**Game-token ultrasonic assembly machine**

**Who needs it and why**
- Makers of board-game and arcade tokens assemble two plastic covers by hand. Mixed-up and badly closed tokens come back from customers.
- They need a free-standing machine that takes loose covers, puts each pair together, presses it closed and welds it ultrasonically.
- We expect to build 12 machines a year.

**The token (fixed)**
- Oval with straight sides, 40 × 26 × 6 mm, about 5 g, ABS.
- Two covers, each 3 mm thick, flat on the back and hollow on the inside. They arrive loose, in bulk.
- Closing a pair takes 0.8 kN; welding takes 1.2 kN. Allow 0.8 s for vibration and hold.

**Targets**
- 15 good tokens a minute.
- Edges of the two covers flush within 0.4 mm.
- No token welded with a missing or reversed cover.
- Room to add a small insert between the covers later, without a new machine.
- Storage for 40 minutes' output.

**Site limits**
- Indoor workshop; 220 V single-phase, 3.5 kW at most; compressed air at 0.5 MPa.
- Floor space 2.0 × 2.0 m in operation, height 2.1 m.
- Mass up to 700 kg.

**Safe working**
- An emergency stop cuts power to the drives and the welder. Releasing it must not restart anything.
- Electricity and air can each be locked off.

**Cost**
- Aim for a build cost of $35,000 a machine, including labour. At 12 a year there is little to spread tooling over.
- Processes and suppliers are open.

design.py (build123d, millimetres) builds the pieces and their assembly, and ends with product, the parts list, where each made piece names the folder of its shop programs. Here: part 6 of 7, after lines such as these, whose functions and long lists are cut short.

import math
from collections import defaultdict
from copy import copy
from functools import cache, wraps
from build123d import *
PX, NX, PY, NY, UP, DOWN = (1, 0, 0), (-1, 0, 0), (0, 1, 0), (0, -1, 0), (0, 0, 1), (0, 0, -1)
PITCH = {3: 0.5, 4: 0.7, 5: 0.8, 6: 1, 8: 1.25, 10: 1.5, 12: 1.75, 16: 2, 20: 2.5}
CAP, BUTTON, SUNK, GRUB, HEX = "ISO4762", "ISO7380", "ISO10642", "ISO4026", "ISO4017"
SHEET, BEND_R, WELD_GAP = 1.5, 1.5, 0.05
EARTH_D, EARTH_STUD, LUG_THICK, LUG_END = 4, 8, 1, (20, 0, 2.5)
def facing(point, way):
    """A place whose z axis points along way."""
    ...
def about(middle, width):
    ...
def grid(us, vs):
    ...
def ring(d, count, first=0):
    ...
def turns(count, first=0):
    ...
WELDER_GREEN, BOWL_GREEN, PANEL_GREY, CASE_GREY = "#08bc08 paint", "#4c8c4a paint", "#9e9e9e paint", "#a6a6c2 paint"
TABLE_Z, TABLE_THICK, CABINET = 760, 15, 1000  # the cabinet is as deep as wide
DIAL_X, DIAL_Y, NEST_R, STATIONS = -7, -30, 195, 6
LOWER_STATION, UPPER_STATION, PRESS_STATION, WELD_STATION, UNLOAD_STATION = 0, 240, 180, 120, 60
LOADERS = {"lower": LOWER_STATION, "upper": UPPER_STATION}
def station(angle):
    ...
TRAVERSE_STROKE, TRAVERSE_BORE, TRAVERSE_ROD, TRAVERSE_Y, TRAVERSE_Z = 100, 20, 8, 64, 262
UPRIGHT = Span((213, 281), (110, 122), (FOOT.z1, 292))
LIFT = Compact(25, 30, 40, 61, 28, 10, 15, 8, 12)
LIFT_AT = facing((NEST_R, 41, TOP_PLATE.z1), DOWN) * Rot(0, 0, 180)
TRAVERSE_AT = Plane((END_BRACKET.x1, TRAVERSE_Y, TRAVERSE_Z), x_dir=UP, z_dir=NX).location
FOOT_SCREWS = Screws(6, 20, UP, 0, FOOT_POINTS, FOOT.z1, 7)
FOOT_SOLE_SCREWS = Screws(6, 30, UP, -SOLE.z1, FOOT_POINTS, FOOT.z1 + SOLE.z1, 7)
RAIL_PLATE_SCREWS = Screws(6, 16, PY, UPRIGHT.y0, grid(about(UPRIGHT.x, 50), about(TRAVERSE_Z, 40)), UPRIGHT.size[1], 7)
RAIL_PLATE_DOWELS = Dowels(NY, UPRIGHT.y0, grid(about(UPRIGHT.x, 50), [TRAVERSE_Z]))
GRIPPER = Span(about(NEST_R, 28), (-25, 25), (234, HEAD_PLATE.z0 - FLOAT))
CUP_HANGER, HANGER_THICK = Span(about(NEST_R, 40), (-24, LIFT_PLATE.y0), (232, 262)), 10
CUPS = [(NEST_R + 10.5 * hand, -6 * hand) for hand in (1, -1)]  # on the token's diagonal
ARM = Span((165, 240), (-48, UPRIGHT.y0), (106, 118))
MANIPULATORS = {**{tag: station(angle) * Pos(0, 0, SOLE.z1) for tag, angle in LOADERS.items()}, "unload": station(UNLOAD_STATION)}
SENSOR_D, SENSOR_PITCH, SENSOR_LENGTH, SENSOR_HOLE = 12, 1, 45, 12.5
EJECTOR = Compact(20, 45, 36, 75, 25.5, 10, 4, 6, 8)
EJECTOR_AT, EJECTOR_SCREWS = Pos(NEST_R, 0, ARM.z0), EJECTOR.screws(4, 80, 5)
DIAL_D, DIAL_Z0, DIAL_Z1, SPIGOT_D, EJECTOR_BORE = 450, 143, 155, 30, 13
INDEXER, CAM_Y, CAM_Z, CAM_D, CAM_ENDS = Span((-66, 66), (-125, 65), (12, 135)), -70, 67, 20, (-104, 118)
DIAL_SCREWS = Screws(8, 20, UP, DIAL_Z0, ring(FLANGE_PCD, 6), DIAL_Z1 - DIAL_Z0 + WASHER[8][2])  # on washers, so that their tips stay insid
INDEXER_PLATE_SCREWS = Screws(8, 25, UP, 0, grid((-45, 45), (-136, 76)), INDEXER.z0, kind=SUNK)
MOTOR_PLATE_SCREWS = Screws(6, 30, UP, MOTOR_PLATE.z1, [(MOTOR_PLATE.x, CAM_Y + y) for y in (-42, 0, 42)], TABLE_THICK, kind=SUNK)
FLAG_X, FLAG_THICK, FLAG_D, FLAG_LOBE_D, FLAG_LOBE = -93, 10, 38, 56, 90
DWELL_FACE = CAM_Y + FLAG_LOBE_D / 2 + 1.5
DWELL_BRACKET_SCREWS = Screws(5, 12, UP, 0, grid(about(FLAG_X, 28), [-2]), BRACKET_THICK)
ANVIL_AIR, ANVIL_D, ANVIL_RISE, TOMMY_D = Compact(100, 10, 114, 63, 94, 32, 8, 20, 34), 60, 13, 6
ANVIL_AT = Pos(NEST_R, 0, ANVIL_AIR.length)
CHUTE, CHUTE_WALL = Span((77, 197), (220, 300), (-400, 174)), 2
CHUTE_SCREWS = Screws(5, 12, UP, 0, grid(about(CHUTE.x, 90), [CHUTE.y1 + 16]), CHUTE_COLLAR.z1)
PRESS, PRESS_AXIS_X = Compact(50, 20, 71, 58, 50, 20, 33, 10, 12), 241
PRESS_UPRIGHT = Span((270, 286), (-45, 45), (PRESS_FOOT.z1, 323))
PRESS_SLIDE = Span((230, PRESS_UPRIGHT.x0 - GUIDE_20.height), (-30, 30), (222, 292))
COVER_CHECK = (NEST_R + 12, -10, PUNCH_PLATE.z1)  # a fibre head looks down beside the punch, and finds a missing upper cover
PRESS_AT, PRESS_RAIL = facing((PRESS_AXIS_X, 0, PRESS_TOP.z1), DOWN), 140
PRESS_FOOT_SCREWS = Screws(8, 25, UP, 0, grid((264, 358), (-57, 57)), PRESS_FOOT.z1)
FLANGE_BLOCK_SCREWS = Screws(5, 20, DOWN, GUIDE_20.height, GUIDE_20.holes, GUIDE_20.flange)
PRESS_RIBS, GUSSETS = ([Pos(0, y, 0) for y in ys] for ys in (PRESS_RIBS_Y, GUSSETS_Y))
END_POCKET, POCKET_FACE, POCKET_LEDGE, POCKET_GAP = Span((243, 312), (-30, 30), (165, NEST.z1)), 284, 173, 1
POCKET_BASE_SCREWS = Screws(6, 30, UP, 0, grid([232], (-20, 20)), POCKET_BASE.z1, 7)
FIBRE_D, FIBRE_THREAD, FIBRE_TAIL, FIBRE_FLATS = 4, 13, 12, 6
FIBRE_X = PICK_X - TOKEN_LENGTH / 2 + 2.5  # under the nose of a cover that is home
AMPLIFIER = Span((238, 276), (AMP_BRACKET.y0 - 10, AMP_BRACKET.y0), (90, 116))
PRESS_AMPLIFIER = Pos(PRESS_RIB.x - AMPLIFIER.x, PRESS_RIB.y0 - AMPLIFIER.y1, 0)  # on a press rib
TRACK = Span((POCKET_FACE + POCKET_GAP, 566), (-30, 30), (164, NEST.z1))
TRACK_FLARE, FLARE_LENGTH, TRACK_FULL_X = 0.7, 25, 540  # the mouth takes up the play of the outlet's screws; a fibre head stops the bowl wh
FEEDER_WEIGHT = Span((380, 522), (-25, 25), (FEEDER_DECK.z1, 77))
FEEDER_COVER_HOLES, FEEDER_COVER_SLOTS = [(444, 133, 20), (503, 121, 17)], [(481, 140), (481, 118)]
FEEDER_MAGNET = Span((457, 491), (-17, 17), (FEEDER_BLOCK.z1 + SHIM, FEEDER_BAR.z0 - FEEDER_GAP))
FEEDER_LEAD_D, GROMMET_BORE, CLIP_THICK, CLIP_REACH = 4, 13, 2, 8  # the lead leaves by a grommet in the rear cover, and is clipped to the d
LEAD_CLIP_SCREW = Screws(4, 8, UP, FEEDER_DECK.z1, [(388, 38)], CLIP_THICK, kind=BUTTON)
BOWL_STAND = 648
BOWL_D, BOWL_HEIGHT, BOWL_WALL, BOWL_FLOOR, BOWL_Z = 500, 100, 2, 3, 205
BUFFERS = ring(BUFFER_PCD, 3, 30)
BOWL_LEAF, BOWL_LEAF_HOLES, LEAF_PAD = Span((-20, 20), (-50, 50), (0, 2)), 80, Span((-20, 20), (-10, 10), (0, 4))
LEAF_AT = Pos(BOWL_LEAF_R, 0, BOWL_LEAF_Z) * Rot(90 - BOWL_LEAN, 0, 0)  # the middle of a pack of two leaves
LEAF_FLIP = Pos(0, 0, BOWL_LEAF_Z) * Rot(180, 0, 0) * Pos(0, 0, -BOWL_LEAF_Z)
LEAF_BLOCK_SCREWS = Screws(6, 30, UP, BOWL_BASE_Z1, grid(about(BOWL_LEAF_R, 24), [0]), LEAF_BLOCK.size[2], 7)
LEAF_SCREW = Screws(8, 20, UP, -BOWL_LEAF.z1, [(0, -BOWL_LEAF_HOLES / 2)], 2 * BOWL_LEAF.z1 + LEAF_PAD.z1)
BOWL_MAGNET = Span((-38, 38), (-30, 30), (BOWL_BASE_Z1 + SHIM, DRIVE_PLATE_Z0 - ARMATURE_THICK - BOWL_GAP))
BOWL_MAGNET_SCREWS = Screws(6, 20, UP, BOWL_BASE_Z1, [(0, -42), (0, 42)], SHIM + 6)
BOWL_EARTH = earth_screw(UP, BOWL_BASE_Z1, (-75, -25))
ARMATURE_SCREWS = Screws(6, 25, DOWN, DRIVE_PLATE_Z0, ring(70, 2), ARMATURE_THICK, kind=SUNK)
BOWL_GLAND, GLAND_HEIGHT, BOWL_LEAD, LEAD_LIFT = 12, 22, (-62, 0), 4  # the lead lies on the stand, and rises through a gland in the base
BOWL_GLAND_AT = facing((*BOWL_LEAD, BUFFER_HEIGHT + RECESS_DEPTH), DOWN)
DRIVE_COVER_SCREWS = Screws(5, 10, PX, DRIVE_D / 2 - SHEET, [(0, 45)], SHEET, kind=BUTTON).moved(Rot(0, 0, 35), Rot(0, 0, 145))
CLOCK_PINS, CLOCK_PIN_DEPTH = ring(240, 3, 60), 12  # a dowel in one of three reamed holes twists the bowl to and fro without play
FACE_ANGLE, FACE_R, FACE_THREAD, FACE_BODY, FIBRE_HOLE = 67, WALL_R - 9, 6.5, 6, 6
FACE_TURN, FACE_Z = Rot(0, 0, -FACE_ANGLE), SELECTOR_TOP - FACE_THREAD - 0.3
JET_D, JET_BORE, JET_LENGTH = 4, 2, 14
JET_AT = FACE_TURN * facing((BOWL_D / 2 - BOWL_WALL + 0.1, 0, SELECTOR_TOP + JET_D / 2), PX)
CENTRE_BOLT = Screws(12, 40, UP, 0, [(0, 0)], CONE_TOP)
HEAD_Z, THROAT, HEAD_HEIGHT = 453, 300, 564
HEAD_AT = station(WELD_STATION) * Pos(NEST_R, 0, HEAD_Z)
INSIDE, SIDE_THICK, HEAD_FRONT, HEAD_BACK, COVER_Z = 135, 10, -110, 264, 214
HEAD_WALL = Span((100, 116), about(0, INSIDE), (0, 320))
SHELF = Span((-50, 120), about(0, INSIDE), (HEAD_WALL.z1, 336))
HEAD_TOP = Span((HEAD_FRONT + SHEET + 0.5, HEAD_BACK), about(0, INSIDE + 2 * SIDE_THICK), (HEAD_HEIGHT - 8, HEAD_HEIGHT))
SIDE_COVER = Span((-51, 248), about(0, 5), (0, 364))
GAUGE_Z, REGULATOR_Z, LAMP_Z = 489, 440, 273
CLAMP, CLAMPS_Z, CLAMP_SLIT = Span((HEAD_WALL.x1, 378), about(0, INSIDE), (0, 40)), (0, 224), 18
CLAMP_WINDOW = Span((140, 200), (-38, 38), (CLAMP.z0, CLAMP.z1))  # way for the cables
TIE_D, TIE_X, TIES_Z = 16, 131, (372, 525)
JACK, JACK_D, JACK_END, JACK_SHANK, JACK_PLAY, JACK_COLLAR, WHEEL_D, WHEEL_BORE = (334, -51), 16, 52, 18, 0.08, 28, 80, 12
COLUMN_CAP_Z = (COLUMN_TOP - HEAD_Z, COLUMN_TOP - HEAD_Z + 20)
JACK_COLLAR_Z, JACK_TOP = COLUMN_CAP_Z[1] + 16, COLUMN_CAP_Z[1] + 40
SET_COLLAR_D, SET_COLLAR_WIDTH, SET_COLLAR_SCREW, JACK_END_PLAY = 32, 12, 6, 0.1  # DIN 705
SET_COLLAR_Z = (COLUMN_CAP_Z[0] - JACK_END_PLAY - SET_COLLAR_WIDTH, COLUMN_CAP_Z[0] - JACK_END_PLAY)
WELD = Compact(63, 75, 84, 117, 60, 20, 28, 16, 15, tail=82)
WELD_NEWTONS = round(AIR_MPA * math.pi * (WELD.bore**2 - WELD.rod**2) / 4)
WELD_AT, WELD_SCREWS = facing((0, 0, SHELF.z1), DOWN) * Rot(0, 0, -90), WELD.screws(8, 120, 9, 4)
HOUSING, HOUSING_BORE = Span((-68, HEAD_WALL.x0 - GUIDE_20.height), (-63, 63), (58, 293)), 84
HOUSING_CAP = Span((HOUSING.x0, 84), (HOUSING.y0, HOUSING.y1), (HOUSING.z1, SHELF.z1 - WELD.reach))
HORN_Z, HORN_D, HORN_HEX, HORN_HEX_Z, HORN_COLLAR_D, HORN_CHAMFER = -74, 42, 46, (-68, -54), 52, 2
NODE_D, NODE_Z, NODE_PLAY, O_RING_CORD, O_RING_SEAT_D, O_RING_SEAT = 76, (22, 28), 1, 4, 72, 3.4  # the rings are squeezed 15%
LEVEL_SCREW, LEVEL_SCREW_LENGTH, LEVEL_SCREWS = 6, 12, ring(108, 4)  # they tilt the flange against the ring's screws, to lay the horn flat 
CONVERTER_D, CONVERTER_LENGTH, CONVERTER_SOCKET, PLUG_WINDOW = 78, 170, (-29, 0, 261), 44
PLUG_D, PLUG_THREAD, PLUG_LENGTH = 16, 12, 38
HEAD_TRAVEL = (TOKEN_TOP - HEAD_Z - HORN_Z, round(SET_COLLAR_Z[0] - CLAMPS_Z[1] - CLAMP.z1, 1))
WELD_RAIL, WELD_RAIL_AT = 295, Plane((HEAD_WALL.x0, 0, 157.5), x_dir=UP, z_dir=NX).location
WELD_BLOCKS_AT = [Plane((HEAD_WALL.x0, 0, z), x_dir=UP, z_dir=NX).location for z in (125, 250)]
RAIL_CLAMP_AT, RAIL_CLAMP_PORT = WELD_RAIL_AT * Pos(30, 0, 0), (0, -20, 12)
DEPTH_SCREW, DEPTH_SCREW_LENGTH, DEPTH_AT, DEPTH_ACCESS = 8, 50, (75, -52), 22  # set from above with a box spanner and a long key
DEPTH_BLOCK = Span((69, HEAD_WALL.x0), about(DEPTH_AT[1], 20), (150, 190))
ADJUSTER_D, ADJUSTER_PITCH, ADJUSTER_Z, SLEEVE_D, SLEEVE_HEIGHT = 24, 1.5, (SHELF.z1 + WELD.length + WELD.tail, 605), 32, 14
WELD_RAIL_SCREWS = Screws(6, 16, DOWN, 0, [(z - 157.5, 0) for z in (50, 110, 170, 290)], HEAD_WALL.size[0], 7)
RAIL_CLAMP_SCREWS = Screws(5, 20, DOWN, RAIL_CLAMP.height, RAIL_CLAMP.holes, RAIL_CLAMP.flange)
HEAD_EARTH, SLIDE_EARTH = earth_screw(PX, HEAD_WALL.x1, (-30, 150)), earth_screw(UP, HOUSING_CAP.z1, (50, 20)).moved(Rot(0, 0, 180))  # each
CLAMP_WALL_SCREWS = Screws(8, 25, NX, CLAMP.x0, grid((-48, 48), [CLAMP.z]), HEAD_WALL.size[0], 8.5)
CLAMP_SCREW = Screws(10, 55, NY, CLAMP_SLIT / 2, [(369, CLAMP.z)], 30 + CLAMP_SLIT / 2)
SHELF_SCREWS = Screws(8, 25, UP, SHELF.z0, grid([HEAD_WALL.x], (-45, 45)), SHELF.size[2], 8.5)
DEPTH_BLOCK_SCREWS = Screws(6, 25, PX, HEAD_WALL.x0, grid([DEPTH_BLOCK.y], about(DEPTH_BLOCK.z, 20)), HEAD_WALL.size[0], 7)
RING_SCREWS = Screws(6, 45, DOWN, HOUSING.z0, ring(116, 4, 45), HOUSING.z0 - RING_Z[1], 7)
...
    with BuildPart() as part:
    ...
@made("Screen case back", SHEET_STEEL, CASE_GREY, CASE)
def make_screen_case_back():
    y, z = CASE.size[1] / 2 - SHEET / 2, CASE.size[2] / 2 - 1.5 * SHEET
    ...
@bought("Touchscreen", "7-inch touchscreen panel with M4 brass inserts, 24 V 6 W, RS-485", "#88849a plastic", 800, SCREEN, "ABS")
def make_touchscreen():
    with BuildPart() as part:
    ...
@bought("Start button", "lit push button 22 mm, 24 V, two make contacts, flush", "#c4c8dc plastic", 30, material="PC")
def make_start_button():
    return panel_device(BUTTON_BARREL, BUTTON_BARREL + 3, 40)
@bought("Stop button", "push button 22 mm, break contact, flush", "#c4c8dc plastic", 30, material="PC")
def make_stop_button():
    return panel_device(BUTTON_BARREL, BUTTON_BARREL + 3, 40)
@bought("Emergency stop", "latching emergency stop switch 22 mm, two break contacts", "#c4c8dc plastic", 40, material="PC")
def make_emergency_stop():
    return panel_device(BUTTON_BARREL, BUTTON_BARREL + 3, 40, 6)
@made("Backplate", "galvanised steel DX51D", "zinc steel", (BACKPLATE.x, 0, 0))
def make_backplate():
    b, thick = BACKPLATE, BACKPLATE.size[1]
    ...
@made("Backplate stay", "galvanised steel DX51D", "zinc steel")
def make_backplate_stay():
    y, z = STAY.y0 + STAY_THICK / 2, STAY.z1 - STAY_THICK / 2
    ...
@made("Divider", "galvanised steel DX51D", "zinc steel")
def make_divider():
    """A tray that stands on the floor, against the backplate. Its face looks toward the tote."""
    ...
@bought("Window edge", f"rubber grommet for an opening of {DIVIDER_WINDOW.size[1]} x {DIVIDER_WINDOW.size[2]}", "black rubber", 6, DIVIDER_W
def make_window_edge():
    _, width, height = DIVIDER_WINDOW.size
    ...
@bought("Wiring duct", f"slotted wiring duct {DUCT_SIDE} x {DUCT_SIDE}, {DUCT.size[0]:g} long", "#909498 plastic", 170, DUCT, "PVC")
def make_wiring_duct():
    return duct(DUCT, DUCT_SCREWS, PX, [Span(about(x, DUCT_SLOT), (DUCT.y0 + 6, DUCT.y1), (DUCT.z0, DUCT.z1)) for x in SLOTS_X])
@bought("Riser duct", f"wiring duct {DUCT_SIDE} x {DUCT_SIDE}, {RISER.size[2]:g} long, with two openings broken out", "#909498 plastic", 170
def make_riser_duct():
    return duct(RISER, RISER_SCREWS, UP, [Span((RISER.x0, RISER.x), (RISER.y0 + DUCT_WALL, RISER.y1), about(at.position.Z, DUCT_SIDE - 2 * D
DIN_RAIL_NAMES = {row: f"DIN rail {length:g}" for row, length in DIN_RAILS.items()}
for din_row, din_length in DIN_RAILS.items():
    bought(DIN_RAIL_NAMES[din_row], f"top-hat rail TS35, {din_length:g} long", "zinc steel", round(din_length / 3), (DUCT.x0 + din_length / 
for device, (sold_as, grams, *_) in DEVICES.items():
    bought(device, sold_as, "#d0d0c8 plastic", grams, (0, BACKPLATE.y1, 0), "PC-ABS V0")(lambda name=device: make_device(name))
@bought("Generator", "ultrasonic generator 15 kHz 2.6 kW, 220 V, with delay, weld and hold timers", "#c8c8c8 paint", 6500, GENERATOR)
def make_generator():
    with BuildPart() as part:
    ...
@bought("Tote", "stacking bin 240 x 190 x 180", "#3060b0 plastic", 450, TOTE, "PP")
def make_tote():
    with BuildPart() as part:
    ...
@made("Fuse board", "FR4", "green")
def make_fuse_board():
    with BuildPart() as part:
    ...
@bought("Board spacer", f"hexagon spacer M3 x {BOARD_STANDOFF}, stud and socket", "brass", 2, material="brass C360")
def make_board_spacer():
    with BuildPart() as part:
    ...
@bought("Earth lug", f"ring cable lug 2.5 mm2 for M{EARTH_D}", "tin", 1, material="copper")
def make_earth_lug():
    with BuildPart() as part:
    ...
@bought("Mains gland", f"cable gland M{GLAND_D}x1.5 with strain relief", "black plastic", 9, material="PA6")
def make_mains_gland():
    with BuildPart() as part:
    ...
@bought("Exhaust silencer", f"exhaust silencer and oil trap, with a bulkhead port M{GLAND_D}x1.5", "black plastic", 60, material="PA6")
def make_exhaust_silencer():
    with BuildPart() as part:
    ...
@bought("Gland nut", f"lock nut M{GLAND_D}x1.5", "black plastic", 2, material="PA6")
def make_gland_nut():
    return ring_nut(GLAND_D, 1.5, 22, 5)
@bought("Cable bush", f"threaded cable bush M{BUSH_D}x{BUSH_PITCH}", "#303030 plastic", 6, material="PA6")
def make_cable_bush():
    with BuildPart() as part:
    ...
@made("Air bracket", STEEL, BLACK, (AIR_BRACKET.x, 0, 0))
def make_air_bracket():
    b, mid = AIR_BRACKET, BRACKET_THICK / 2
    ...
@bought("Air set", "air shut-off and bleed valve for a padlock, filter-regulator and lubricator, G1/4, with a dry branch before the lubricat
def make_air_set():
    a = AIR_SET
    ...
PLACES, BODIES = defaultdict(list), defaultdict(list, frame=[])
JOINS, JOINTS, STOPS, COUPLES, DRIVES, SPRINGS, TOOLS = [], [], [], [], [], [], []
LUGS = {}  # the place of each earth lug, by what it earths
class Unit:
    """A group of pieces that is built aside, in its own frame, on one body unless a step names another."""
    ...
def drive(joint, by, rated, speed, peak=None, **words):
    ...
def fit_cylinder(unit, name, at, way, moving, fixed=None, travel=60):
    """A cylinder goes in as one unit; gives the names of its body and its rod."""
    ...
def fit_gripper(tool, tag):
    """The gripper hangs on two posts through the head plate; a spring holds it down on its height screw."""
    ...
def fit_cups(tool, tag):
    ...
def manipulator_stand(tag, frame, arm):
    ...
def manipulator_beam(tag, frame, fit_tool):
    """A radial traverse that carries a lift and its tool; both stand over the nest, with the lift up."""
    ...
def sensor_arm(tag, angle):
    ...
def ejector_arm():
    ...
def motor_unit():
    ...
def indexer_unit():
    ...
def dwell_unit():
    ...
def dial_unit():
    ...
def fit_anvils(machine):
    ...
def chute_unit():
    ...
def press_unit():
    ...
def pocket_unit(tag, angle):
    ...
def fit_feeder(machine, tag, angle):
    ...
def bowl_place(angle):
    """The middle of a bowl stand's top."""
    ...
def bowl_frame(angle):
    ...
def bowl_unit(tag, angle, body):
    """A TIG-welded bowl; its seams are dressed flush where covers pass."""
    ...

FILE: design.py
def bowl_feeder_unit(tag, angle, body):
    """The magnet pulls the plate down on three leaning leaf packs, which twists the bowl and walks the covers up its spiral.
    The bowl moves some tenths of a millimetre, and is listed with its stand"""
    unit = Unit(f"{tag} bowl feeder", bowl_place(angle), body)
    packs, flipped = turns(3), [turn * LEAF_FLIP for turn in turns(3)]
    pad = Pos(0, -BOWL_LEAF_HOLES / 2, BOWL_LEAF.z1)
    unit.put("Bowl base")
    unit.put_all("Rubber foot", [Pos(x, y, 0) for x, y in BUFFERS], DOWN)
    unit.put_along(small_gland(), [BOWL_GLAND_AT], travel=40)
    unit.put("Bowl shim")
    unit.put("Bowl magnet")
    unit.screw(BOWL_MAGNET_SCREWS)
    unit.earth(unit.name, BOWL_EARTH)
    unit.put_all("Leaf block", packs)
    unit.screw(LEAF_BLOCK_SCREWS.moved(*packs))
    for layer in (-BOWL_LEAF.z1, 0):
        unit.put_along("Bowl leaf", [p * LEAF_AT * Pos(0, 0, layer) for p in packs])
    unit.put_along("Leaf pad", [p * LEAF_AT * pad for p in packs])
    unit.screw(LEAF_SCREW.moved(LEAF_AT).moved(*packs))
    top = Unit(f"{tag} drive plate", unit.frame, body)
    plate = top.put("Drive plate")
    JOINS.append([top.put(dowel(), UP, Pos(*CLOCK_PINS[0], BOWL_Z - CLOCK_PIN_DEPTH)), plate, "press"])
    top.put("Armature", DOWN)
    top.screw(ARMATURE_SCREWS)
    top.put_all("Leaf block", flipped, DOWN)
    top.screw(LEAF_BLOCK_SCREWS.moved(*flipped))
    unit.take(top)
    unit.put_along("Leaf pad", [p * LEAF_AT * pad for p in flipped])
    unit.screw(LEAF_SCREW.moved(LEAF_AT).moved(*flipped))
    unit.put("Drive cover", travel=200)
    unit.screw(DRIVE_COVER_SCREWS)
    unit.take(bowl_unit(tag, angle, body))
    unit.screw(CENTRE_BOLT.moved(Pos(0, 0, BOWL_Z)))
    return unit


def column_unit():
    unit = Unit("column", COLUMN_AT)
    unit.put("Welder foot")
    unit.put("Column socket")
    unit.screw(SOCKET_SCREWS)
    unit.put("Column", travel=200)
    unit.screw(COLUMN_SCREWS)
    return unit


def fit_panel_device(unit, piece, barrel, at, way):
    name = unit.put(piece, way, at)
    unit.put(panel_nut(barrel), tuple(-v for v in way), at * Pos(0, 0, -SHEET) * Rot(180, 0, 0), travel=45)
    return name


def weld_slide_unit():
    """The stack hangs by the horn's node, between two O-rings in the ring and the housing's flange."""
    stack = Unit("stack", HEAD_AT, "weld slide")
    horn = stack.put("Horn")
    stack.put(o_ring(), DOWN, Pos(0, 0, NODE_Z[0] - O_RING_SEAT / 2), travel=110)
    stack.put(o_ring(), UP, Pos(0, 0, NODE_Z[1] + O_RING_SEAT / 2), travel=110)
    stack.put("Housing flange", travel=100)
    stack.put_all(screw(GRUB, LEVEL_SCREW, LEVEL_SCREW_LENGTH), [facing((x, y, HOUSING.z0 - LEVEL_SCREW_LENGTH), DOWN) for x, y in LEVEL_SCREWS], DOWN, travel=35)
    stack.put("Converter")
    unit = Unit("weld slide", HEAD_AT, "weld slide")
    unit.put("Converter housing")
    unit.take(stack, DOWN, 230)
    unit.put("Clamp ring", DOWN, travel=120)
    unit.screw(RING_SCREWS)
    unit.put("Converter plug", NX)
    unit.put("Housing cap")
    unit.screw(HOUSING_CAP_SCREWS)
    unit.earth(unit.name, SLIDE_EARTH)
    depth = unit.put(screw(GRUB, DEPTH_SCREW, DEPTH_SCREW_LENGTH), UP, Pos(*DEPTH_AT, DEPTH_BLOCK.z1 + WELD.stroke + DEPTH_SCREW_LENGTH))
    unit.put(thin_nut(DEPTH_SCREW), UP, Pos(*DEPTH_AT, HOUSING_CAP.z1))
    unit.step([unit.copy("Weld rail", WELD_RAIL_AT, "head"), *(unit.copy("Weld block", at) for at in WELD_BLOCKS_AT), unit.copy("Rail clamp", RAIL_CLAMP_AT)], PX)
    unit.screw(FLANGE_BLOCK_SCREWS.moved(*WELD_BLOCKS_AT), RAIL_CLAMP_SCREWS.moved(RAIL_CLAMP_AT))
    TOOLS.append({"on": horn, "at": unit.point((0, 0, HORN_Z)), "payload_kg": 0.1})
    return unit, depth

def head_unit():
    unit = Unit("head", HEAD_AT, "head")
    unit.put("Head wall")
    unit.earth(unit.name, HEAD_EARTH)
    unit.put_all("Column clamp", CLAMPS_AT, PX)
    unit.screw(CLAMP_WALL_SCREWS.moved(*CLAMPS_AT))
    depth_block = unit.put("Depth block", NX)
    unit.screw(DEPTH_BLOCK_SCREWS)
    slide, depth_screw = weld_slide_unit()
    unit.take(slide, NX)
    unit.screw(WELD_RAIL_SCREWS.moved(WELD_RAIL_AT))
    unit.put("Cylinder shelf")
    unit.screw(SHELF_SCREWS)
    air = fit_cylinder(unit, "Weld", WELD_AT, UP, "weld slide")
    unit.screw(WELD_SCREWS.moved(WELD_AT))
    for hand, piece in ((1, "Left side plate"), (-1, "Right side plate")):
        side, way = SIDES[hand], (0, hand, 0)
        unit.put(piece, way, Pos(0, hand * (INSIDE + SIDE_THICK) / 2, 0))
        if hand > 0:
            unit.put("Rear plate", NY)
            unit.put_all("Tie rod", [Pos(0, 0, z - TIES_Z[0]) for z in TIES_Z], NY)
        unit.screw(side["shelf"], side["clamp"].moved(*CLAMPS_AT), side["ties"], side["rear"])
        cover = unit.put("Side cover", way, Pos(0, hand * (HEAD_TOP.y1 + SIDE_COVER.y1), 0))
        unit.screw(side["cover"])
        if hand > 0:
            JOINS.append([unit.put("Scale", PY), cover, "glue"])
    unit.put("Head top")
    unit.screw(*(side["top"] for side in SIDES.values()))
    adjuster = unit.put("Adjuster", travel=80)
    unit.put("Adjuster sleeve")
    lock_nut = thin_nut(ADJUSTER_D, ADJUSTER_PITCH)
    PIECES[lock_nut]["finish"] = WELDER_GREEN
    unit.put(lock_nut, UP, Pos(0, 0, HEAD_HEIGHT + SLEEVE_HEIGHT))
    front = Unit("front cover", HEAD_AT, "head")
    front.put("Front cover")
    for piece, (z, barrel, _, _) in FRONT_DEVICES.items():
        fit_panel_device(front, piece, barrel, facing((HEAD_FRONT, 0, z), NX), NX)
    unit.take(front, NX)
    unit.screw(*(side["front"] for side in SIDES.values()))
    unit.joint("weld slide", "slide", "head", "weld slide", (HEAD_WALL.x0 - 10, 0, 190), DOWN, (0, WELD.stroke), [(air[1], adjuster), (depth_screw, depth_block)])
    drive("weld slide", air, WELD_NEWTONS, 80, brake=True)
    return unit


def jack_unit():
    """With the clamps slack, the handwheel winds the head up or down its column."""
    unit = Unit("jack", HEAD_AT, "jack")
    at = Pos(*JACK, 0)
    unit.put("Column cap", body="frame")
    jack = unit.put("Jack screw", UP, at, travel=260)
    collar = unit.put("Set collar", DOWN, at, travel=240)
    unit.put(screw(GRUB, SET_COLLAR_SCREW, 6), PX, at * facing(((JACK_SHANK - JACK_PLAY) / 2 + 6, 0, sum(SET_COLLAR_Z) / 2), PX), travel=20)
    unit.put("Handwheel", UP, at * Pos(0, 0, JACK_COLLAR_Z))
    unit.put(screw(GRUB, 5, 8), PX, at * facing((WHEEL_BORE / 2 + 8, 0, JACK_COLLAR_Z + 9), PX), travel=20)
    lead = PITCH[JACK_D] / 360
    unit.joint("jack", "hinge", "frame", "jack", (*JACK, COLUMN_CAP_Z[0] + 10), DOWN, [z / lead for z in HEAD_TRAVEL])
    unit.joint("head height", "slide", "frame", "head", (THROAT, 0, CLAMP.z), UP, HEAD_TRAVEL, [("Horn-1", "Token-2"), ("Column clamp-2", collar)], holds_by=["Column clamp-2", "Column-1"])
    COUPLES.append({"follows": "head height", "drive": "jack", "ratio": lead, "between": ["Column clamp-2", jack]})
    return unit


def rail_unit(name, frame, piece, at, length, nuts=(), body="frame"):
    """A rail with its end screws left slack, and the T-nuts of what it will carry, each given by its screws."""
    unit = Unit(name, frame, body)
    unit.put(piece, at=at)
    along = Plane(at).z_dir
    for d, face in nuts:
        place = Plane(face.position, x_dir=along, z_dir=Plane(face).z_dir).location
        run = (face.position - at.position).dot(along)
        way, run = (along, length - run) if run > length / 2 else (-along, run)
        unit.put(f"T-nut M{d}", tuple(way), place, travel=round(run) + 15)
    unit.screw(END_SCREW.moved(at, at * Pos(0, 0, length) * Rot(180, 0, 0)))
    return unit


def rail_at(side, z, turn, top=False):
    """A rail along the -y side of a square frame, turned about the frame's middle; its +y face looks toward the opening."""
    half, hand = side / 2 - PROFILE, -1 if top else 1
    return turn * Plane((-hand * half, -half - PROFILE / 2, z), x_dir=PY, z_dir=(hand, 0, 0)).location


def on_rail(at, length, patterns):
    """Those screws of the patterns that meet a face of this rail."""
    inside = lambda p: abs(p.X) + abs(p.Y) < PROFILE / 2 + 1 and 0 < p.Z < length
    return [(p.d, face) for p in patterns for face in p.faces if inside((at.inverse() * face).position)]


def corners(side, z):
    return [turn * Pos(PROFILE / 2 - side / 2, PROFILE / 2 - side / 2, z) for turn in turns(4)]


def fit_feet(unit, side, z, piece, plate, right=(0, 0)):
    """Corner plates under the frame at height z, and a foot wound out of each down to the floor."""
    unit.put_all(piece, corners(side, z), DOWN)
    unit.screw(corner_screws(plate).moved(*corners(side, z)))
    for corner in corners(side, -unit.frame.position.Z):
        at = corner * Pos(*right) if corner.position.X > 0 else corner
        unit.step([unit.copy("Foot pad", at), unit.copy("Foot stem", at)], DOWN, 100)


def stand_unit(tag, angle):
    """A stand is free of the cabinet, so that its shaking stays out of it."""
    unit, length = Unit(f"{tag} stand", bowl_place(angle), STAND_BODIES[angle]), STAND - 2 * PROFILE
    z0 = -STAND_TOP - STAND_POST
    plates = [corner_screws(STAND_CORNER).moved(*corners(STAND, z0))]
    unit.put_all("Stand post", corners(STAND, z0))
    for z, way in ((z0 + PROFILE / 2, DOWN), (-STAND_TOP - PROFILE / 2, UP)):
        for k, turn in enumerate(turns(4)):
            at = rail_at(STAND, z, turn)
            unit.take(rail_unit(f"{tag} stand rail {k + 1} {'top' if way == UP else 'bottom'}", unit.frame, "Stand rail", at, length, on_rail(at, length, plates), unit.body), way, 60)
    fit_feet(unit, STAND, z0, "Stand corner plate", STAND_CORNER)
    unit.put("Stand top")
    unit.screw(STAND_TOP_SCREWS)
    unit.take(bowl_feeder_unit(tag, angle, unit.body))
    unit.screw(BUFFER_SCREWS)
    if unit.body != "frame":  # it only stands on the floor; the slide is the way in which it is drawn off
        unit.joint(unit.body, "slide", "frame", unit.body, (0, 0, -BOWL_STAND), NY, (0, STAND_AWAY), loose=True)
    return unit


def fit_door(unit, name, at):
    """A door turns on two screws in its flanges, whose ends stand in holes of the rails; it rests on a washer, and a magnet holds it shut."""
    body, locked = f"{name} door", name == "rear left"
    leaf = Unit(body, unit.frame * at, body)
    door = leaf.put("Locked door" if locked else "Door")
    leaf.put("Door pull", PY)
    leaf.screw(PULL_SCREWS)
    ends = [facing((*PIVOT, DOOR.z0 + SHEET), UP), facing((*PIVOT, DOOR.z1 - SHEET), DOWN)]
    JOINS.extend([clinched, door, "press"] for clinched in leaf.put_along(clinch_nut(PIVOT_D), ends))
    leaf.earth_sheet(body, door, DOOR_EARTH)
    if locked:
        lock = [leaf.copy("Lock plug", LOCK_AT, "door lock"), leaf.copy("Lock body", LOCK_AT)]
        leaf.step(lock, NY)
        leaf.put(panel_nut(LOCK_D), PY, LOCK_AT * Pos(0, 0, -SHEET) * Rot(180, 0, 0))
    unit.take(leaf, leaf.way(NY))
    x, y, _ = leaf.point((*PIVOT, DOOR.z))
    unit.put(nylon_washer(PIVOT_D), leaf.way(NY), Pos(x, y, FRAME_Z0 + PROFILE), body)
    unit.put_along(screw(BUTTON, PIVOT_D, PIVOT_LENGTH), [at * end * Pos(0, 0, 2) for end in ends], body)
    first = {"after": {STAND_BODIES[UPPER_STATION]: STAND_AWAY}} if name.startswith("front") else {"after": {"door lock": LOCK_TURN}} if locked else {}
    leaf.joint(body, "hinge", "frame", body, (*PIVOT, DOOR.z0), UP, (0, DOOR_SWING), holds_by=[door, f"Door catch-{len(PLACES['Door catch'])}"], **first)
    if locked:
        unit.put("Lock cam", leaf.way(PY), at * LOCK_AT, "door lock", 20)
        unit.screw(LOCK_SCREW.moved(at * LOCK_AT), body="door lock")
        leaf.joint("door lock", "hinge", body, "door lock", (LOCK_AT * Pos(0, 0, -10)).position, NY, (0, LOCK_TURN), [lock, lock], holds_by=lock)


def cabinet_unit():
    unit, length = Unit("cabinet"), CABINET - 2 * PROFILE
    low, high = FRAME_Z0 + PROFILE / 2, FRAME_TOP - PROFILE / 2
    front, right, rear, left = turns(4)
    carried = [corner_screws(CABINET_CORNER).moved(*corners(CABINET, FRAME_Z0)), FLOOR_SCREWS, PANEL_SCREWS.moved(front, rear)]
    rail_for = lambda name, piece, at: rail_unit(name, Location(), piece, at, length, on_rail(at, length, carried))
    unit.put_all("Cabinet post", corners(CABINET, FRAME_Z0))
    for name, turn in (("right", right), ("left", left)):
        unit.take(rail_for(f"{name} bottom rail", "Side rail", rail_at(CABINET, low, turn)), DOWN, 60)
    unit.take(floor_unit(), UP, 700)
    unit.screw(FLOOR_SCREWS)
    for name, turn in (("right", right), ("left", left)):
        unit.take(rail_for(f"{name} top rail", "Side rail", rail_at(CABINET, high, turn, True)), UP, 60)
    for name, turn, hands in (("front", front, ("right", "left")), ("rear", rear, ("left", "right"))):
        wall, face = Unit(f"{name} wall"), turn * Pos(0, -CABINET / 2, 0)
        at = face * Pos(0, PROFILE / 2, FRAME_Z0 + PROFILE)
        wall.take(rail_unit(f"{name} mullion", Location(), "Mullion", at, CABINET_POST - 2 * PROFILE, [(CATCH_SCREW.d, face * CATCH_SCREW.faces[0])]))
        for z, top in ((low, False), (high, True)):
            wall.take(rail_for(f"{name} {'top' if top else 'bottom'} rail", "Door rail", rail_at(CABINET, z, turn, top)), PX, 500)
        wall.put("Door catch", tuple(Plane(face * CATCH_SCREW.faces[0]).z_dir), face)
        wall.screw(CATCH_SCREW.moved(face))
        for hand, flip in zip(hands, (Location(), DOOR_FLIP)):
            fit_door(wall, f"{name} {hand}", face * flip)
        unit.take(wall, UP, 700)
    fit_feet(unit, CABINET, FRAME_Z0, "Cabinet corner plate", CABINET_CORNER, INNER_FOOT)
    fan, vent = Unit("fan panel", rear), Unit("vent panel")
    fan.earth_sheet(fan.name, fan.put("Fan panel"), PANEL_EARTH)
    fan.put("Fan", NX)
    fan.put("Fan guard", PX)
    fan.screw(FAN_SCREWS)
    vent.earth_sheet(vent.name, vent.put("Vent panel"), PANEL_EARTH)
    vent.put("Main switch", NX)
    vent.put("Switch plate", PX)
    vent.screw(SWITCH_SCREWS)
    unit.take(fan, NX)
    unit.take(vent, PX)
    unit.screw(PANEL_SCREWS.moved(front, rear))
    return unit


def screen_unit():
    unit = Unit("screen", SCREEN_AT)
    case = unit.put("Screen case")
    JOINS.extend([clinched, case, "press"] for clinched in unit.put_all(clinch_nut(CASE_SCREWS.d), [Pos(f.position) for f in CASE_SCREWS.faces], travel=20))
    unit.put("Touchscreen", NY)
    unit.screw(SCREEN_SCREWS)
    for k, piece in enumerate(("Emergency stop", "Stop button", "Start button")):
        fit_panel_device(unit, piece, BUTTON_BARREL, facing((BUTTON_X, CASE.y0, CASE.z + (k - 1) * BUTTON_STEP), NY), NY)
    back = Unit("screen back", SCREEN_AT)
    lid = back.put("Screen case back")
    JOINS.extend([clinched, lid, "press"] for clinched in back.put_along(clinch_nut(4), [f * Rot(180, 0, 0) for p in CASE_BACK_SCREWS for f in p.faces]))
    unit.take(back, PY)
    unit.screw(*CASE_BACK_SCREWS)
    unit.put("Case spacer", DOWN)
    unit.put("Post head", DOWN)
    unit.screw(CASE_SCREWS)
    return unit


def fit_screen(machine):
    machine.put("Post foot", UP, SCREEN_AT)
    machine.screw(POST_FOOT_SCREWS.moved(SCREEN_AT))
    machine.put("Screen post", UP, SCREEN_AT)
    machine.take(screen_unit())
    machine.put_along(screw(GRUB, POST_SET_SCREW, 6), [SCREEN_AT * facing(Vector(way) * (POST_TUBE_D / 2 + 6) + (0, 0, z), way) for way in POST_SET_WAYS for z in POST_SET_Z])


def divider_unit():
    unit = Unit("divider")
    unit.earth_sheet(unit.name, unit.put("Divider", at=DIVIDER_AT), DIVIDER_EARTH)
    unit.put("Window edge", PX, travel=10)
    return unit


def floor_unit():
    plate = Unit("backplate")
    plate.put("Backplate")
    plate.put_all("Wiring duct", DUCTS, PY)
    plate.put("Riser duct", PY)
    rails = {row: plate.put(name, PY) for row, name in DIN_RAIL_NAMES.items()}
    plate.screw(DUCT_SCREWS.moved(*DUCTS), RISER_SCREWS, *map(din_screws, DIN_RAILS))
    for name, (*_, places) in DEVICES.items():
        devices = plate.put_all(name, [Pos(x, 0, z) for x, z in places], PY)
        if name in LUGGED:
            plate.screw(*(device_screws(name, *at) for at in places))
        else:
            JOINS.extend([device, rails[z], "snap"] for device, (_, z) in zip(devices, places))
    plate.put_all("Board spacer", [BOARD_PLACE * f for f in BOARD_SCREWS.faces], PY)
    plate.put("Fuse board", PY, BOARD_PLACE)
    plate.screw(BOARD_SCREWS.moved(BOARD_PLACE))
    plate.earth(plate.name, BACKPLATE_EARTH)
    plate.put_all("Backplate stay", STAYS)
    plate.screw(STAY_SCREWS.moved(*STAYS))
    unit = Unit("floor")
    floor = unit.put("Cabinet floor")
    unit.earth_sheet(unit.name, floor, FLOOR_EARTH, FLOOR.size[2])
    unit.take(plate)
    unit.take(divider_unit(), PY)
    unit.screw(BACKPLATE_SCREWS, DIVIDER_SCREWS, DIVIDER_FOOT_SCREWS)
    unit.put_all(nut(DIVIDER_FOOT_SCREWS.d), [Pos(f.position) * Pos(0, 0, SHEET) for f in DIVIDER_FOOT_SCREWS.faces], travel=20)
    unit.put("Generator")
    unit.screw(GENERATOR_SCREWS)
    for piece, at in (("Mains gland", GLAND_AT), ("Exhaust silencer", SILENCER_AT)):
        unit.put(piece, DOWN, facing((*at, FLOOR.z0), DOWN))
        unit.put("Gland nut", UP, Pos(*at, FLOOR.z1))
    JOINS.append([unit.put("Tote"), floor, "rests"])
    return unit


def air_unit():
    unit = Unit("air set", station(0))
    unit.put("Air bracket")
    unit.put("Air set", NY)
    unit.screw(AIR_SET_SCREWS)
    return unit


def table_unit():
    unit, centre = Unit("table"), station(0)
    unit.pin(unit.put("Table"), *TABLE_DOWELS)
    unit.earth(unit.name, TABLE_EARTH)
    unit.put_all("Cable bush", BUSHES.values())
    unit.put_all("Bowl socket", SOCKETS)
    unit.put_all("Bowl plug", SOCKETS)
    unit.take(motor_unit(), DOWN)
    unit.screw(MOTOR_PLATE_SCREWS.moved(centre))
    unit.take(indexer_unit())
    unit.screw(INDEXER_PLATE_SCREWS.moved(centre))
    unit.steps.append({"put": [unit.copy("Belt", centre)], "in_place": "threaded"})
    return unit


def machine_unit():
    machine, centre = Unit("machine"), station(0)
    machine.take(cabinet_unit())
    machine.take(table_unit(), UP, 220)
    machine.screw(TABLE_SCREWS, STAY_TOP_SCREW.moved(*STAYS))
    for unit, screws, travel in ((dwell_unit(), DWELL_BRACKET_SCREWS, 100), (air_unit(), AIR_BRACKET_SCREWS, 100), (chute_unit(), CHUTE_SCREWS, 450)):
        machine.take(unit, UP, travel)
        machine.screw(screws.moved(centre))
    fit_anvils(machine)
    for tag, angle in LOADERS.items():
        machine.put("Sole plate", UP, station(angle))
        machine.take(pocket_unit(tag, angle))
        machine.screw(POCKET_BASE_SCREWS.moved(station(angle)))
    uprights = {}
    for tag, frame in MANIPULATORS.items():
        stand, uprights[tag] = manipulator_stand(tag, frame, sensor_arm(tag, LOADERS[tag]) if tag in LOADERS else ejector_arm())
        machine.take(stand, UP, 200)
        machine.screw((FOOT_SOLE_SCREWS if tag in LOADERS else FOOT_SCREWS).moved(frame))
    machine.take(dial_unit(), UP, 200)
    machine.put_along(washer(DIAL_SCREWS.d), [centre * f * Pos(0, 0, DIAL_Z1 - DIAL_Z0) for f in DIAL_SCREWS.faces], "dial")
    machine.screw(DIAL_SCREWS.moved(centre), body="dial")
    for tag, frame in MANIPULATORS.items():
        machine.take(manipulator_beam(tag, frame, fit_gripper if tag in LOADERS else fit_cups), UP, 120)
        machine.pin(uprights[tag], RAIL_PLATE_DOWELS.moved(frame), driven=True)
        machine.screw(RAIL_PLATE_SCREWS.moved(frame))
    machine.take(press_unit())
    machine.screw(PRESS_FOOT_SCREWS.moved(station(PRESS_STATION)))
    machine.put("Welder sole", UP, COLUMN_AT)
    machine.take(column_unit())
    machine.screw(WELDER_FOOT_SCREWS.moved(COLUMN_AT))
    machine.take(head_unit(), UP, 320)
    machine.screw(CLAMP_SCREW.moved(*CLAMPS_AT).moved(HEAD_AT), body="head")
    machine.take(jack_unit(), UP, 260)
    machine.screw(COLUMN_CAP_SCREWS.moved(HEAD_AT))
    fit_screen(machine)
    for (tag, angle), way in zip(LOADERS.items(), (PX, NY)):
        fit_feeder(machine, tag, angle)
        machine.take(stand_unit(tag, angle), way, 200)
    return machine


MACHINE = machine_unit()


CABLES, TAKEN = [], defaultdict(int)


def run(frame, *points):
    return [(frame * Pos(p)).position for p in points]


def lay(kind, *runs):
    """A hose or lead. Each run is a body and the corners of its way there; from one run to the next it hangs in a free loop."""
    through = []
    for body, corners in runs:
        corners = [b for a, b in zip([None, *corners], corners) if a is None or (b - a).length > 1]
        ways = [(b - a).normalized() for a, b in zip(corners, corners[1:])]
        stops = [(corners[0], ways[0])]
        for corner, before, after in zip(corners[1:], ways, ways[1:]):
            reach = CABLE_BEND * kind[0] * math.tan(math.radians(before.get_angle(after)) / 2)
            stops += [(corner - before * reach, before), (corner + after * reach, after)] if reach > 0.5 else []
        stops.append((corners[-1], ways[-1]))
        through += [[body, [round(v, 1) for v in p], [round(v, 3) for v in way]] for p, way in stops]
    CABLES.append({"d": kind[0], "finish": kind[1], "through": through})


def next_free(name, places):
    """The next of the lanes or terminals that lie side by side somewhere."""
    TAKEN[name] += 1
    return places[(TAKEN[name] - 1) % len(places)]


def into_duct(device, unit=0, mains=False):
    """From the next free terminal on a device's top or bottom, through a slot, into the duct beside it."""
    width, depth, height, places = DEVICES[device][2:]
    x, z = places[unit]
    level = MAINS_DUCT if mains or z == LOW_ROW else SIGNAL_DUCT
    x, y = next_free((device, unit, level), grid([s for s in SLOTS_X if abs(s - x) < width / 2 - 4], [y for y in DUCT_LANES if y < DUCT.y0 + depth - 8]))
    return [Vector(x, y, z + math.copysign(height / 2, level - z)), Vector(x, y, level)]


def to_riser(way):
    return [*way, Vector(next_free("riser", RISER_LANES), way[-1].Y, way[-1].Z)]


def terminal(device, unit=0, mains=False):
    """From a device to where its lead or hose rises to the loom: in the riser, or in front of the valves."""
    if device != "Valve manifold":
        return to_riser(into_duct(device, unit, mains))
    width, depth, _, ((x, z),) = DEVICES[device][2:]
    z, x = next_free(device, grid(about(z, 20), range(x - width // 2 + 10, x + width // 2, 10)))
    return [Vector(x, BACKPLATE.y1 + depth, z), Vector(x, LOOM_Y, z)]


def gates(a, b):
    """The corners of the loom between a and b: it passes the divider in front or by its window, and keeps clear of belt and chute."""
    crossing, rightward = (a.X < DIVIDER.x) != (b.X < DIVIDER.x), a.X < b.X
    if b.Y < BACKPLATE.y0:
        return [BEFORE_DIVIDER, PAST_BELT][:1 + rightward] if crossing else []
    y = next_free("window", WINDOW_LANES)
    left, right = (Vector(x, y) for x in WINDOW_SIDES)
    behind_chute = b.Y > DIAL_Y + CHUTE.y0
    if crossing:
        return [left, right, *[PAST_CHUTE] * (behind_chute and b.X > PAST_CHUTE.X)] if rightward else [right, left]
    return [right] if behind_chute and b.X > DIVIDER.x else []


def under_table(start, end):
    """On from the end of start, up to the loom under the table, and along it to the x and y of end."""
    return [*start, *(Vector(p.X, p.Y, LOOM_Z) for p in (start[-1], *gates(start[-1], end), end))]


def link(kind, a, b):
    """A wire between two devices, by their ways into the ducts."""
    lay(kind, ("frame", a + b[::-1] if a[-1].Z == b[-1].Z else to_riser(a) + to_riser(b)[::-1]))


def free_lane(bush, z):
    """The next free lane of a bush, at the height z over the table."""
    return (BUSHES[bush] * Pos(*next_free(bush, BUSH_LANES), z)).position


def through_bush(start, bush, z):
    lane = free_lane(bush, z)
    return [*under_table(start, lane), lane]


def cylinder_lines(c, at):
    """Kind, source and end of a compact cylinder's two hoses and of its switch lead."""
    hose = WIDE_HOSE if c.bore > 40 else HOSE
    ends = run(at, *c.ports, (0.18 * c.side, c.side / 2 - 2, -c.length / 2))
    return zip((hose, hose, SIGNAL), ("Valve manifold", "Valve manifold", "PLC"), ends)


def wire_manipulator(tag, frame):
    foot, table = frame.position.Z - TABLE_Z, Pos(0, 0, TABLE_Z - frame.position.Z)
    rise = lambda source, z: through_bush(terminal(source), tag, z + foot)
    behind = lambda way: (frame.inverse() * Pos(way[-1])).position.Y
    band = (0, TRAVERSE_BORE / 2 + 2, PISTON_FRONT - 6)
    for kind, source, end in zip((HOSE, HOSE, SIGNAL), ("Valve manifold", "Valve manifold", "PLC"), run(TRAVERSE_AT, *TRAVERSE_PORTS, band)):
        way = rise(source, end.Z)
        lay(kind, ("frame", way + run(frame, (end.X, behind(way), end.Z), end)))
    for kind, source, end in cylinder_lines(LIFT, LIFT_AT):
        lay(kind, ("frame", rise(source, TRAVERSE_Z)), (f"{tag} traverse", run(frame, end + Vector(0, 25, 0), end)))
    if tag in LOADERS:
        ends = [*GRIPPER_PORTS, (GRIPPER.x1, -6, GRIPPER.z)]
        for k, (kind, source, (x, y, z)) in enumerate(zip((HOSE, HOSE, SIGNAL), ("Valve manifold", "Valve manifold", "PLC"), ends)):
            out = x + 28 - 6 * k
            lay(kind, ("frame", rise(source, LOOP_Z - 30)), (f"{tag} float", run(frame, (out, y, LOOP_Z), (out, y, z), (x, y, z))))
        tail, z = ARM.z1 + 12 - SENSOR_LENGTH, 55
        low = [(SIGNAL, "PLC", [(NEST_R, 0, z), (NEST_R, 0, tail)])]
    else:
        out, top = NEST_R + 42, CUP_HANGER.z0 + 18
        for x, y in CUPS:
            lay(HOSE, ("frame", rise("Valve manifold", LOOP_Z - 30)), (f"{tag} lift", run(frame, (out, y, LOOP_Z), (out, y, top + 22), (x, y, top + 22), (x, y, top))))
        low = [(kind, source, [tuple(end)]) for kind, source, end in cylinder_lines(EJECTOR, EJECTOR_AT)]
    for kind, source, end in low:
        x, _, z = end[0]
        lay(kind, ("frame", rise(source, z - foot) + run(frame * table, (UPRIGHT.x1 + 22, LOW_LANE_Y, z), (x, LOW_LANE_Y, z), *end)))

def wire_linear_feeder(k, tag, angle):
    at, bush, a = station(angle), f"{tag} feeder", AMPLIFIER
    (x, z, _), clip = FEEDER_COVER_HOLES[1], LEAD_CLIP_SCREW.faces[0].position + (0, -CLIP_REACH, (FEEDER_LEAD_D + CLIP_THICK) / 2)
    way = [clip - (20, 0, 0), clip + (16, 0, 0), (x, 40, z), (x, x - FEEDER_MAGNET.x1, z), (FEEDER_MAGNET.x1, 0, z)]
    lay((FEEDER_LEAD_D, POWER[1]), ("frame", through_bush(terminal("Feeder controller", 2 + k), bush, clip.Z) + run(at, *way)))
    lay(EARTH, ("frame", run(LUGS[f"{tag} linear feeder"], LUG_END) + run(at, (FEEDER_MAGNET.x0, 0, FEEDER_MAGNET.z - 2))))
    middle = a.y - a.size[1]
    lay(SIGNAL, ("frame", through_bush(terminal("PLC"), bush, 55) + run(at, (END_POCKET.x1, middle, 55), (a.x, middle, 55), (a.x, middle, a.z0))))
    lay(FIBRE, ("frame", run(at, (a.x, a.y, a.z0), (a.x, a.y, 70), (a.x, 0, 70), (FIBRE_X, 0, a.z0), (FIBRE_X, 0, END_POCKET.z0 - FIBRE_TAIL))))
    lay(FIBRE, ("frame", run(at, (a.x1, middle, a.z), (TRACK_FULL_X, middle, a.z), (TRACK_FULL_X, 0, a.z), (TRACK_FULL_X, 0, TRACK.z0 - FIBRE_TAIL))))


def wire_bowl(k, tag, angle):
    """Lead, hose and fibre leave the table beside the track, and hang in a loop to the stand."""
    at, body, stand, a = station(angle), STAND_BODIES[angle], bowl_place(angle), AMPLIFIER
    over, landing = BOWL_PLUG_TOP + 24, lambda y: run(at, (TRACK.x1 + 95, y, BOWL_STAND + LEAD_LIFT - TABLE_Z))
    (socket,), plug = run(SOCKETS[k], (0, 0, 1 - TABLE_THICK)), run(SOCKETS[k], (0, 0, BOWL_PLUG_TOP), (0, 0, over))
    lay(POWER, ("frame", [*under_table(terminal("Feeder controller", k), socket), socket]))
    coil = run(stand, (*BOWL_LEAD, LEAD_LIFT), (*BOWL_LEAD, BOWL_MAGNET.z), (BOWL_MAGNET.x0, 0, BOWL_MAGNET.z))
    lay(POWER, ("frame", plug + run(at, (TRACK.x1, 75, over))), (body, landing(75) + coil))
    lay(EARTH, (body, run(LUGS[f"{tag} bowl feeder"], LUG_END) + run(stand, (BOWL_MAGNET.x0, -12, BOWL_MAGNET.z0 + 12))))
    up_the_wall = lambda out, r, z: run(bowl_frame(angle) * FACE_TURN, (out, 0, LEAD_LIFT - BOWL_Z), (out, 0, z), (r, 0, z))
    tip, last = JET_AT.position.Z, a.y - 2 * a.size[1]
    hose = through_bush(terminal("Valve manifold"), f"{tag} feeder", over) + run(at, (FEEDER_WEIGHT.x0, -62, over), (TRACK.x1, -62, over))
    lay(HOSE, ("frame", hose), (body, landing(-35) + up_the_wall(BOWL_D / 2 + 2 * JET_LENGTH, BOWL_D / 2 + JET_LENGTH - BOWL_WALL, tip)))
    lay(FIBRE, ("frame", run(at, (a.x1, last, a.z), (TRACK.x1, last, a.z))), (body, landing(-25) + up_the_wall(BOWL_D / 2 + 10, FACE_R + FACE_BODY / 2, FACE_Z - FACE_BODY / 2)))


def wire_feeders():
    for k, (tag, angle) in enumerate(LOADERS.items()):
        wire_linear_feeder(k, tag, angle)
        wire_bowl(k, tag, angle)


def wire_press_and_anvil():
    for bush, angle, c, at in (("press", PRESS_STATION, PRESS, PRESS_AT), ("anvil", WELD_STATION, ANVIL_AIR, ANVIL_AT)):
        for kind, source, end in cylinder_lines(c, at):
            TAKEN[bush] += 1
            lay(kind, ("frame", through_bush(terminal(source), bush, end.Z) + run(station(angle), end)))
    press, (x, y, z) = station(PRESS_STATION), (PRESS_RIBS[0] * PRESS_AMPLIFIER * Pos(AMPLIFIER.centre)).position
    lay(SIGNAL, ("frame", through_bush(terminal("PLC"), "press", 60) + run(press, (x, y, 60), (x, y, AMPLIFIER.z0))))
    (u, v, w), beside_press, high = COVER_CHECK, PRESS_UPRIGHT.y0 - 15, PRESS_SLIDE.z + 8
    lay(FIBRE, ("frame", run(press, (x, y, AMPLIFIER.z1), (x, y, z + 50), (x, beside_press, high), (PRESS_UPRIGHT.x0, beside_press, high))),
        ("press", run(press, (u + 15, beside_press, high), (u, beside_press, high), (u, v, high), (u, v, w + FIBRE_TAIL))))
    tail = DWELL_FACE + SENSOR_LENGTH
    lay(SIGNAL, ("frame", through_bush(terminal("PLC"), "press", CAM_Z) + run(station(0), (FLAG_X, tail + 35, CAM_Z), (FLAG_X, tail, CAM_Z))))


def dry_air(height):
    """From the air set's dry branch to its bush."""
    TAKEN["air"] += 1
    return [*run(station(0), DRY_PORT, Vector(DRY_PORT) + (0, 0, height)), free_lane("air", AIR_SET.z1 + height)]


def wire_air():
    a, (*_, height, ((_, z),)) = AIR_SET, DEVICES["Valve manifold"]
    oiled = run(BUSHES["air"], (0, 0, a.z)) + run(station(0), (a.x1 + 40, a.y, a.z), (a.x1, a.y, a.z))
    lay(MAIN_HOSE, ("frame", under_table(terminal("Valve manifold"), oiled[0]) + oiled))
    dry = dry_air(46)[::-1]
    lay(WIDE_HOSE, ("frame", under_table(terminal("Valve manifold"), dry[0]) + dry))
    lay(EXHAUST, ("frame", [Vector(*SILENCER_AT, z - height / 2), Vector(*SILENCER_AT, FLOOR.z0)]))


def off_lug(name, height):
    """The way to an earth lug, from a height over its sheet."""
    x, _, z = LUG_END
    return run(LUGS[name], (x + 20, 0, height), (x + 20, 0, z), LUG_END)


def earth_bar():
    return terminal("Terminal block", mains=True)


def wire_welder():
    lanes = iter(grid((CLAMP_WINDOW.x + 18, CLAMP_WINDOW.x, CLAMP_WINDOW.x - 18), (-24, -8, 8, 24)))

    def into_head(start, z, *points):
        x, y = next(lanes)
        return ("frame", through_bush(start, "welder", 200)), ("head", run(HEAD_AT, (x, y, -20), (x, y, z), *points))

    beside_cylinder, front, low = (WELD.side + INSIDE) / 4, (HEAD_FRONT + HOUSING.x0) / 2, SHELF.z1 + 14
    on_head = lambda way: [(HEAD_AT.inverse() * Pos(p)).position for p in way]
    to_loop = lambda z, y: [z, (70, -30, z), (42, -beside_cylinder, z), (10, y, z), (10, y, 450)]
    from_loop = lambda x, y, *points: ("weld slide", run(HEAD_AT, (x, y, 490), (x, y, 400), *points))
    plug = Vector(CONVERTER_SOCKET) - (PLUG_LENGTH, 0, 0)
    generator = [Vector(GENERATOR.x, GENERATOR.y, GENERATOR.z1), Vector(GENERATOR.x, GENERATOR.y, GENERATOR.z1 + 60)]
    lay((5, POWER[1]), *into_head(generator, *to_loop(low, -beside_cylinder)), from_loop(front, -beside_cylinder, (front, 0, 330), (front, 0, plug.Z), plug))
    lug, y = on_head(run(LUGS["weld slide"], LUG_END))[0], -beside_cylinder - 6
    lay(EARTH, *into_head(earth_bar(), *to_loop(low + 8, y)), from_loop(front + 6, y, (front + 6, lug.Y, lug.Z + 30), (front + 6, lug.Y, lug.Z), lug))
    way = on_head(off_lug("head", 30))
    lay(EARTH, *into_head(earth_bar(), way[0].Z, *way))
    for kind, device, end in cylinder_lines(WELD, WELD_AT):
        lay(kind, *into_head(terminal(device), end.Z, end + Vector(40, 0, 0), end))
    tails = {name: Vector(HEAD_FRONT + length, 0, z) for name, (z, _, _, length) in FRONT_DEVICES.items()}
    ports, side = tails["Regulator"].X - 7, FRONT_DEVICES["Regulator"][1] / 2 - 1
    past = lambda z, x: [z, (HEAD_WALL.x0, beside_cylinder, z), (x, beside_cylinder, z)]
    lay(WIDE_HOSE, *into_head(dry_air(38), *past(REGULATOR_Z, ports), (ports, side, REGULATOR_Z)))
    lay(WIDE_HOSE, *into_head(terminal("Valve manifold"), *past(478, -30), (ports, 0, 478), (ports, 0, REGULATOR_Z + side)))
    lay(HOSE, *into_head(terminal("Valve manifold"), *past(500, -46), (-46, 0, GAUGE_Z), tails["Gauge"]))
    lay(SIGNAL, *into_head(terminal("PLC"), *past(410, front + 6), (front + 6, 20, 330), (front + 6, 20, LAMP_Z), tails["Lamp"]))
    (port,), y, over = run(RAIL_CLAMP_AT, RAIL_CLAMP_PORT), DEPTH_BLOCK.y1 + 6, (HOUSING_CAP.z1 + SHELF.z0) / 2
    lay(HOSE, ("head", run(HEAD_AT, (ports, -side, REGULATOR_Z), (ports, y, REGULATOR_Z), (ports, y, 470))),
        from_loop(front - 11, y, (front - 11, y, over), (port.X + 5, y, over), (port.X, y, port.Z), port))


def wire_screen():
    """Down the post."""
    ends = [(POWER, "PLC", SCREEN.z - 25, [(0, SCREEN.y1 + SCREEN_BODY, SCREEN.z - 25)])]
    for source, z in (("Safety relay", -BUTTON_STEP), ("PLC", 0), ("PLC", BUTTON_STEP - 3), ("Safety relay", BUTTON_STEP + 3)):
        ends.append(((5, POWER[1]), source, CASE.z + z, [(BUTTON_X, CASE.y0 + 65, CASE.z + z), (BUTTON_X, CASE.y0 + 40, CASE.z + z)]))
    for (kind, source, z, end), lane in zip(ends, ring(16, len(ends), 90)):
        (top,) = run(SCREEN_AT, (*lane, z))
        lay(kind, ("frame", [*under_table(terminal(source), top), top, *run(SCREEN_AT, *end)]))


def wire_earths():
    """From the terminal block's earth bar to each lug in the cabinet."""
    down = earth_bar()
    lay(EARTH, ("frame", [*down, Vector(down[-1].X, down[-1].Y, LOW_ROW), *off_lug("backplate", 0)[1:]]))
    for name, height in (("floor", 60), ("table", FRAME_TOP - LOOM_Z), ("fan panel", 60), ("vent panel", 60), ("divider", 60)):
        end = off_lug(name, height)
        lay(EARTH, ("frame", under_table(earth_bar(), end[0]) + end))
    for door in (name for name in LUGS if name.endswith("door")):
        hinge = LUGS[door].position
        drop = Vector(0.85 * hinge.X, 0.85 * hinge.Y, DOOR.z + 120)
        lay(EARTH, ("frame", [*under_table(earth_bar(), drop), drop]), (door, run(LUGS[door], Vector(LUG_END) + (15, 0, 0), LUG_END)))
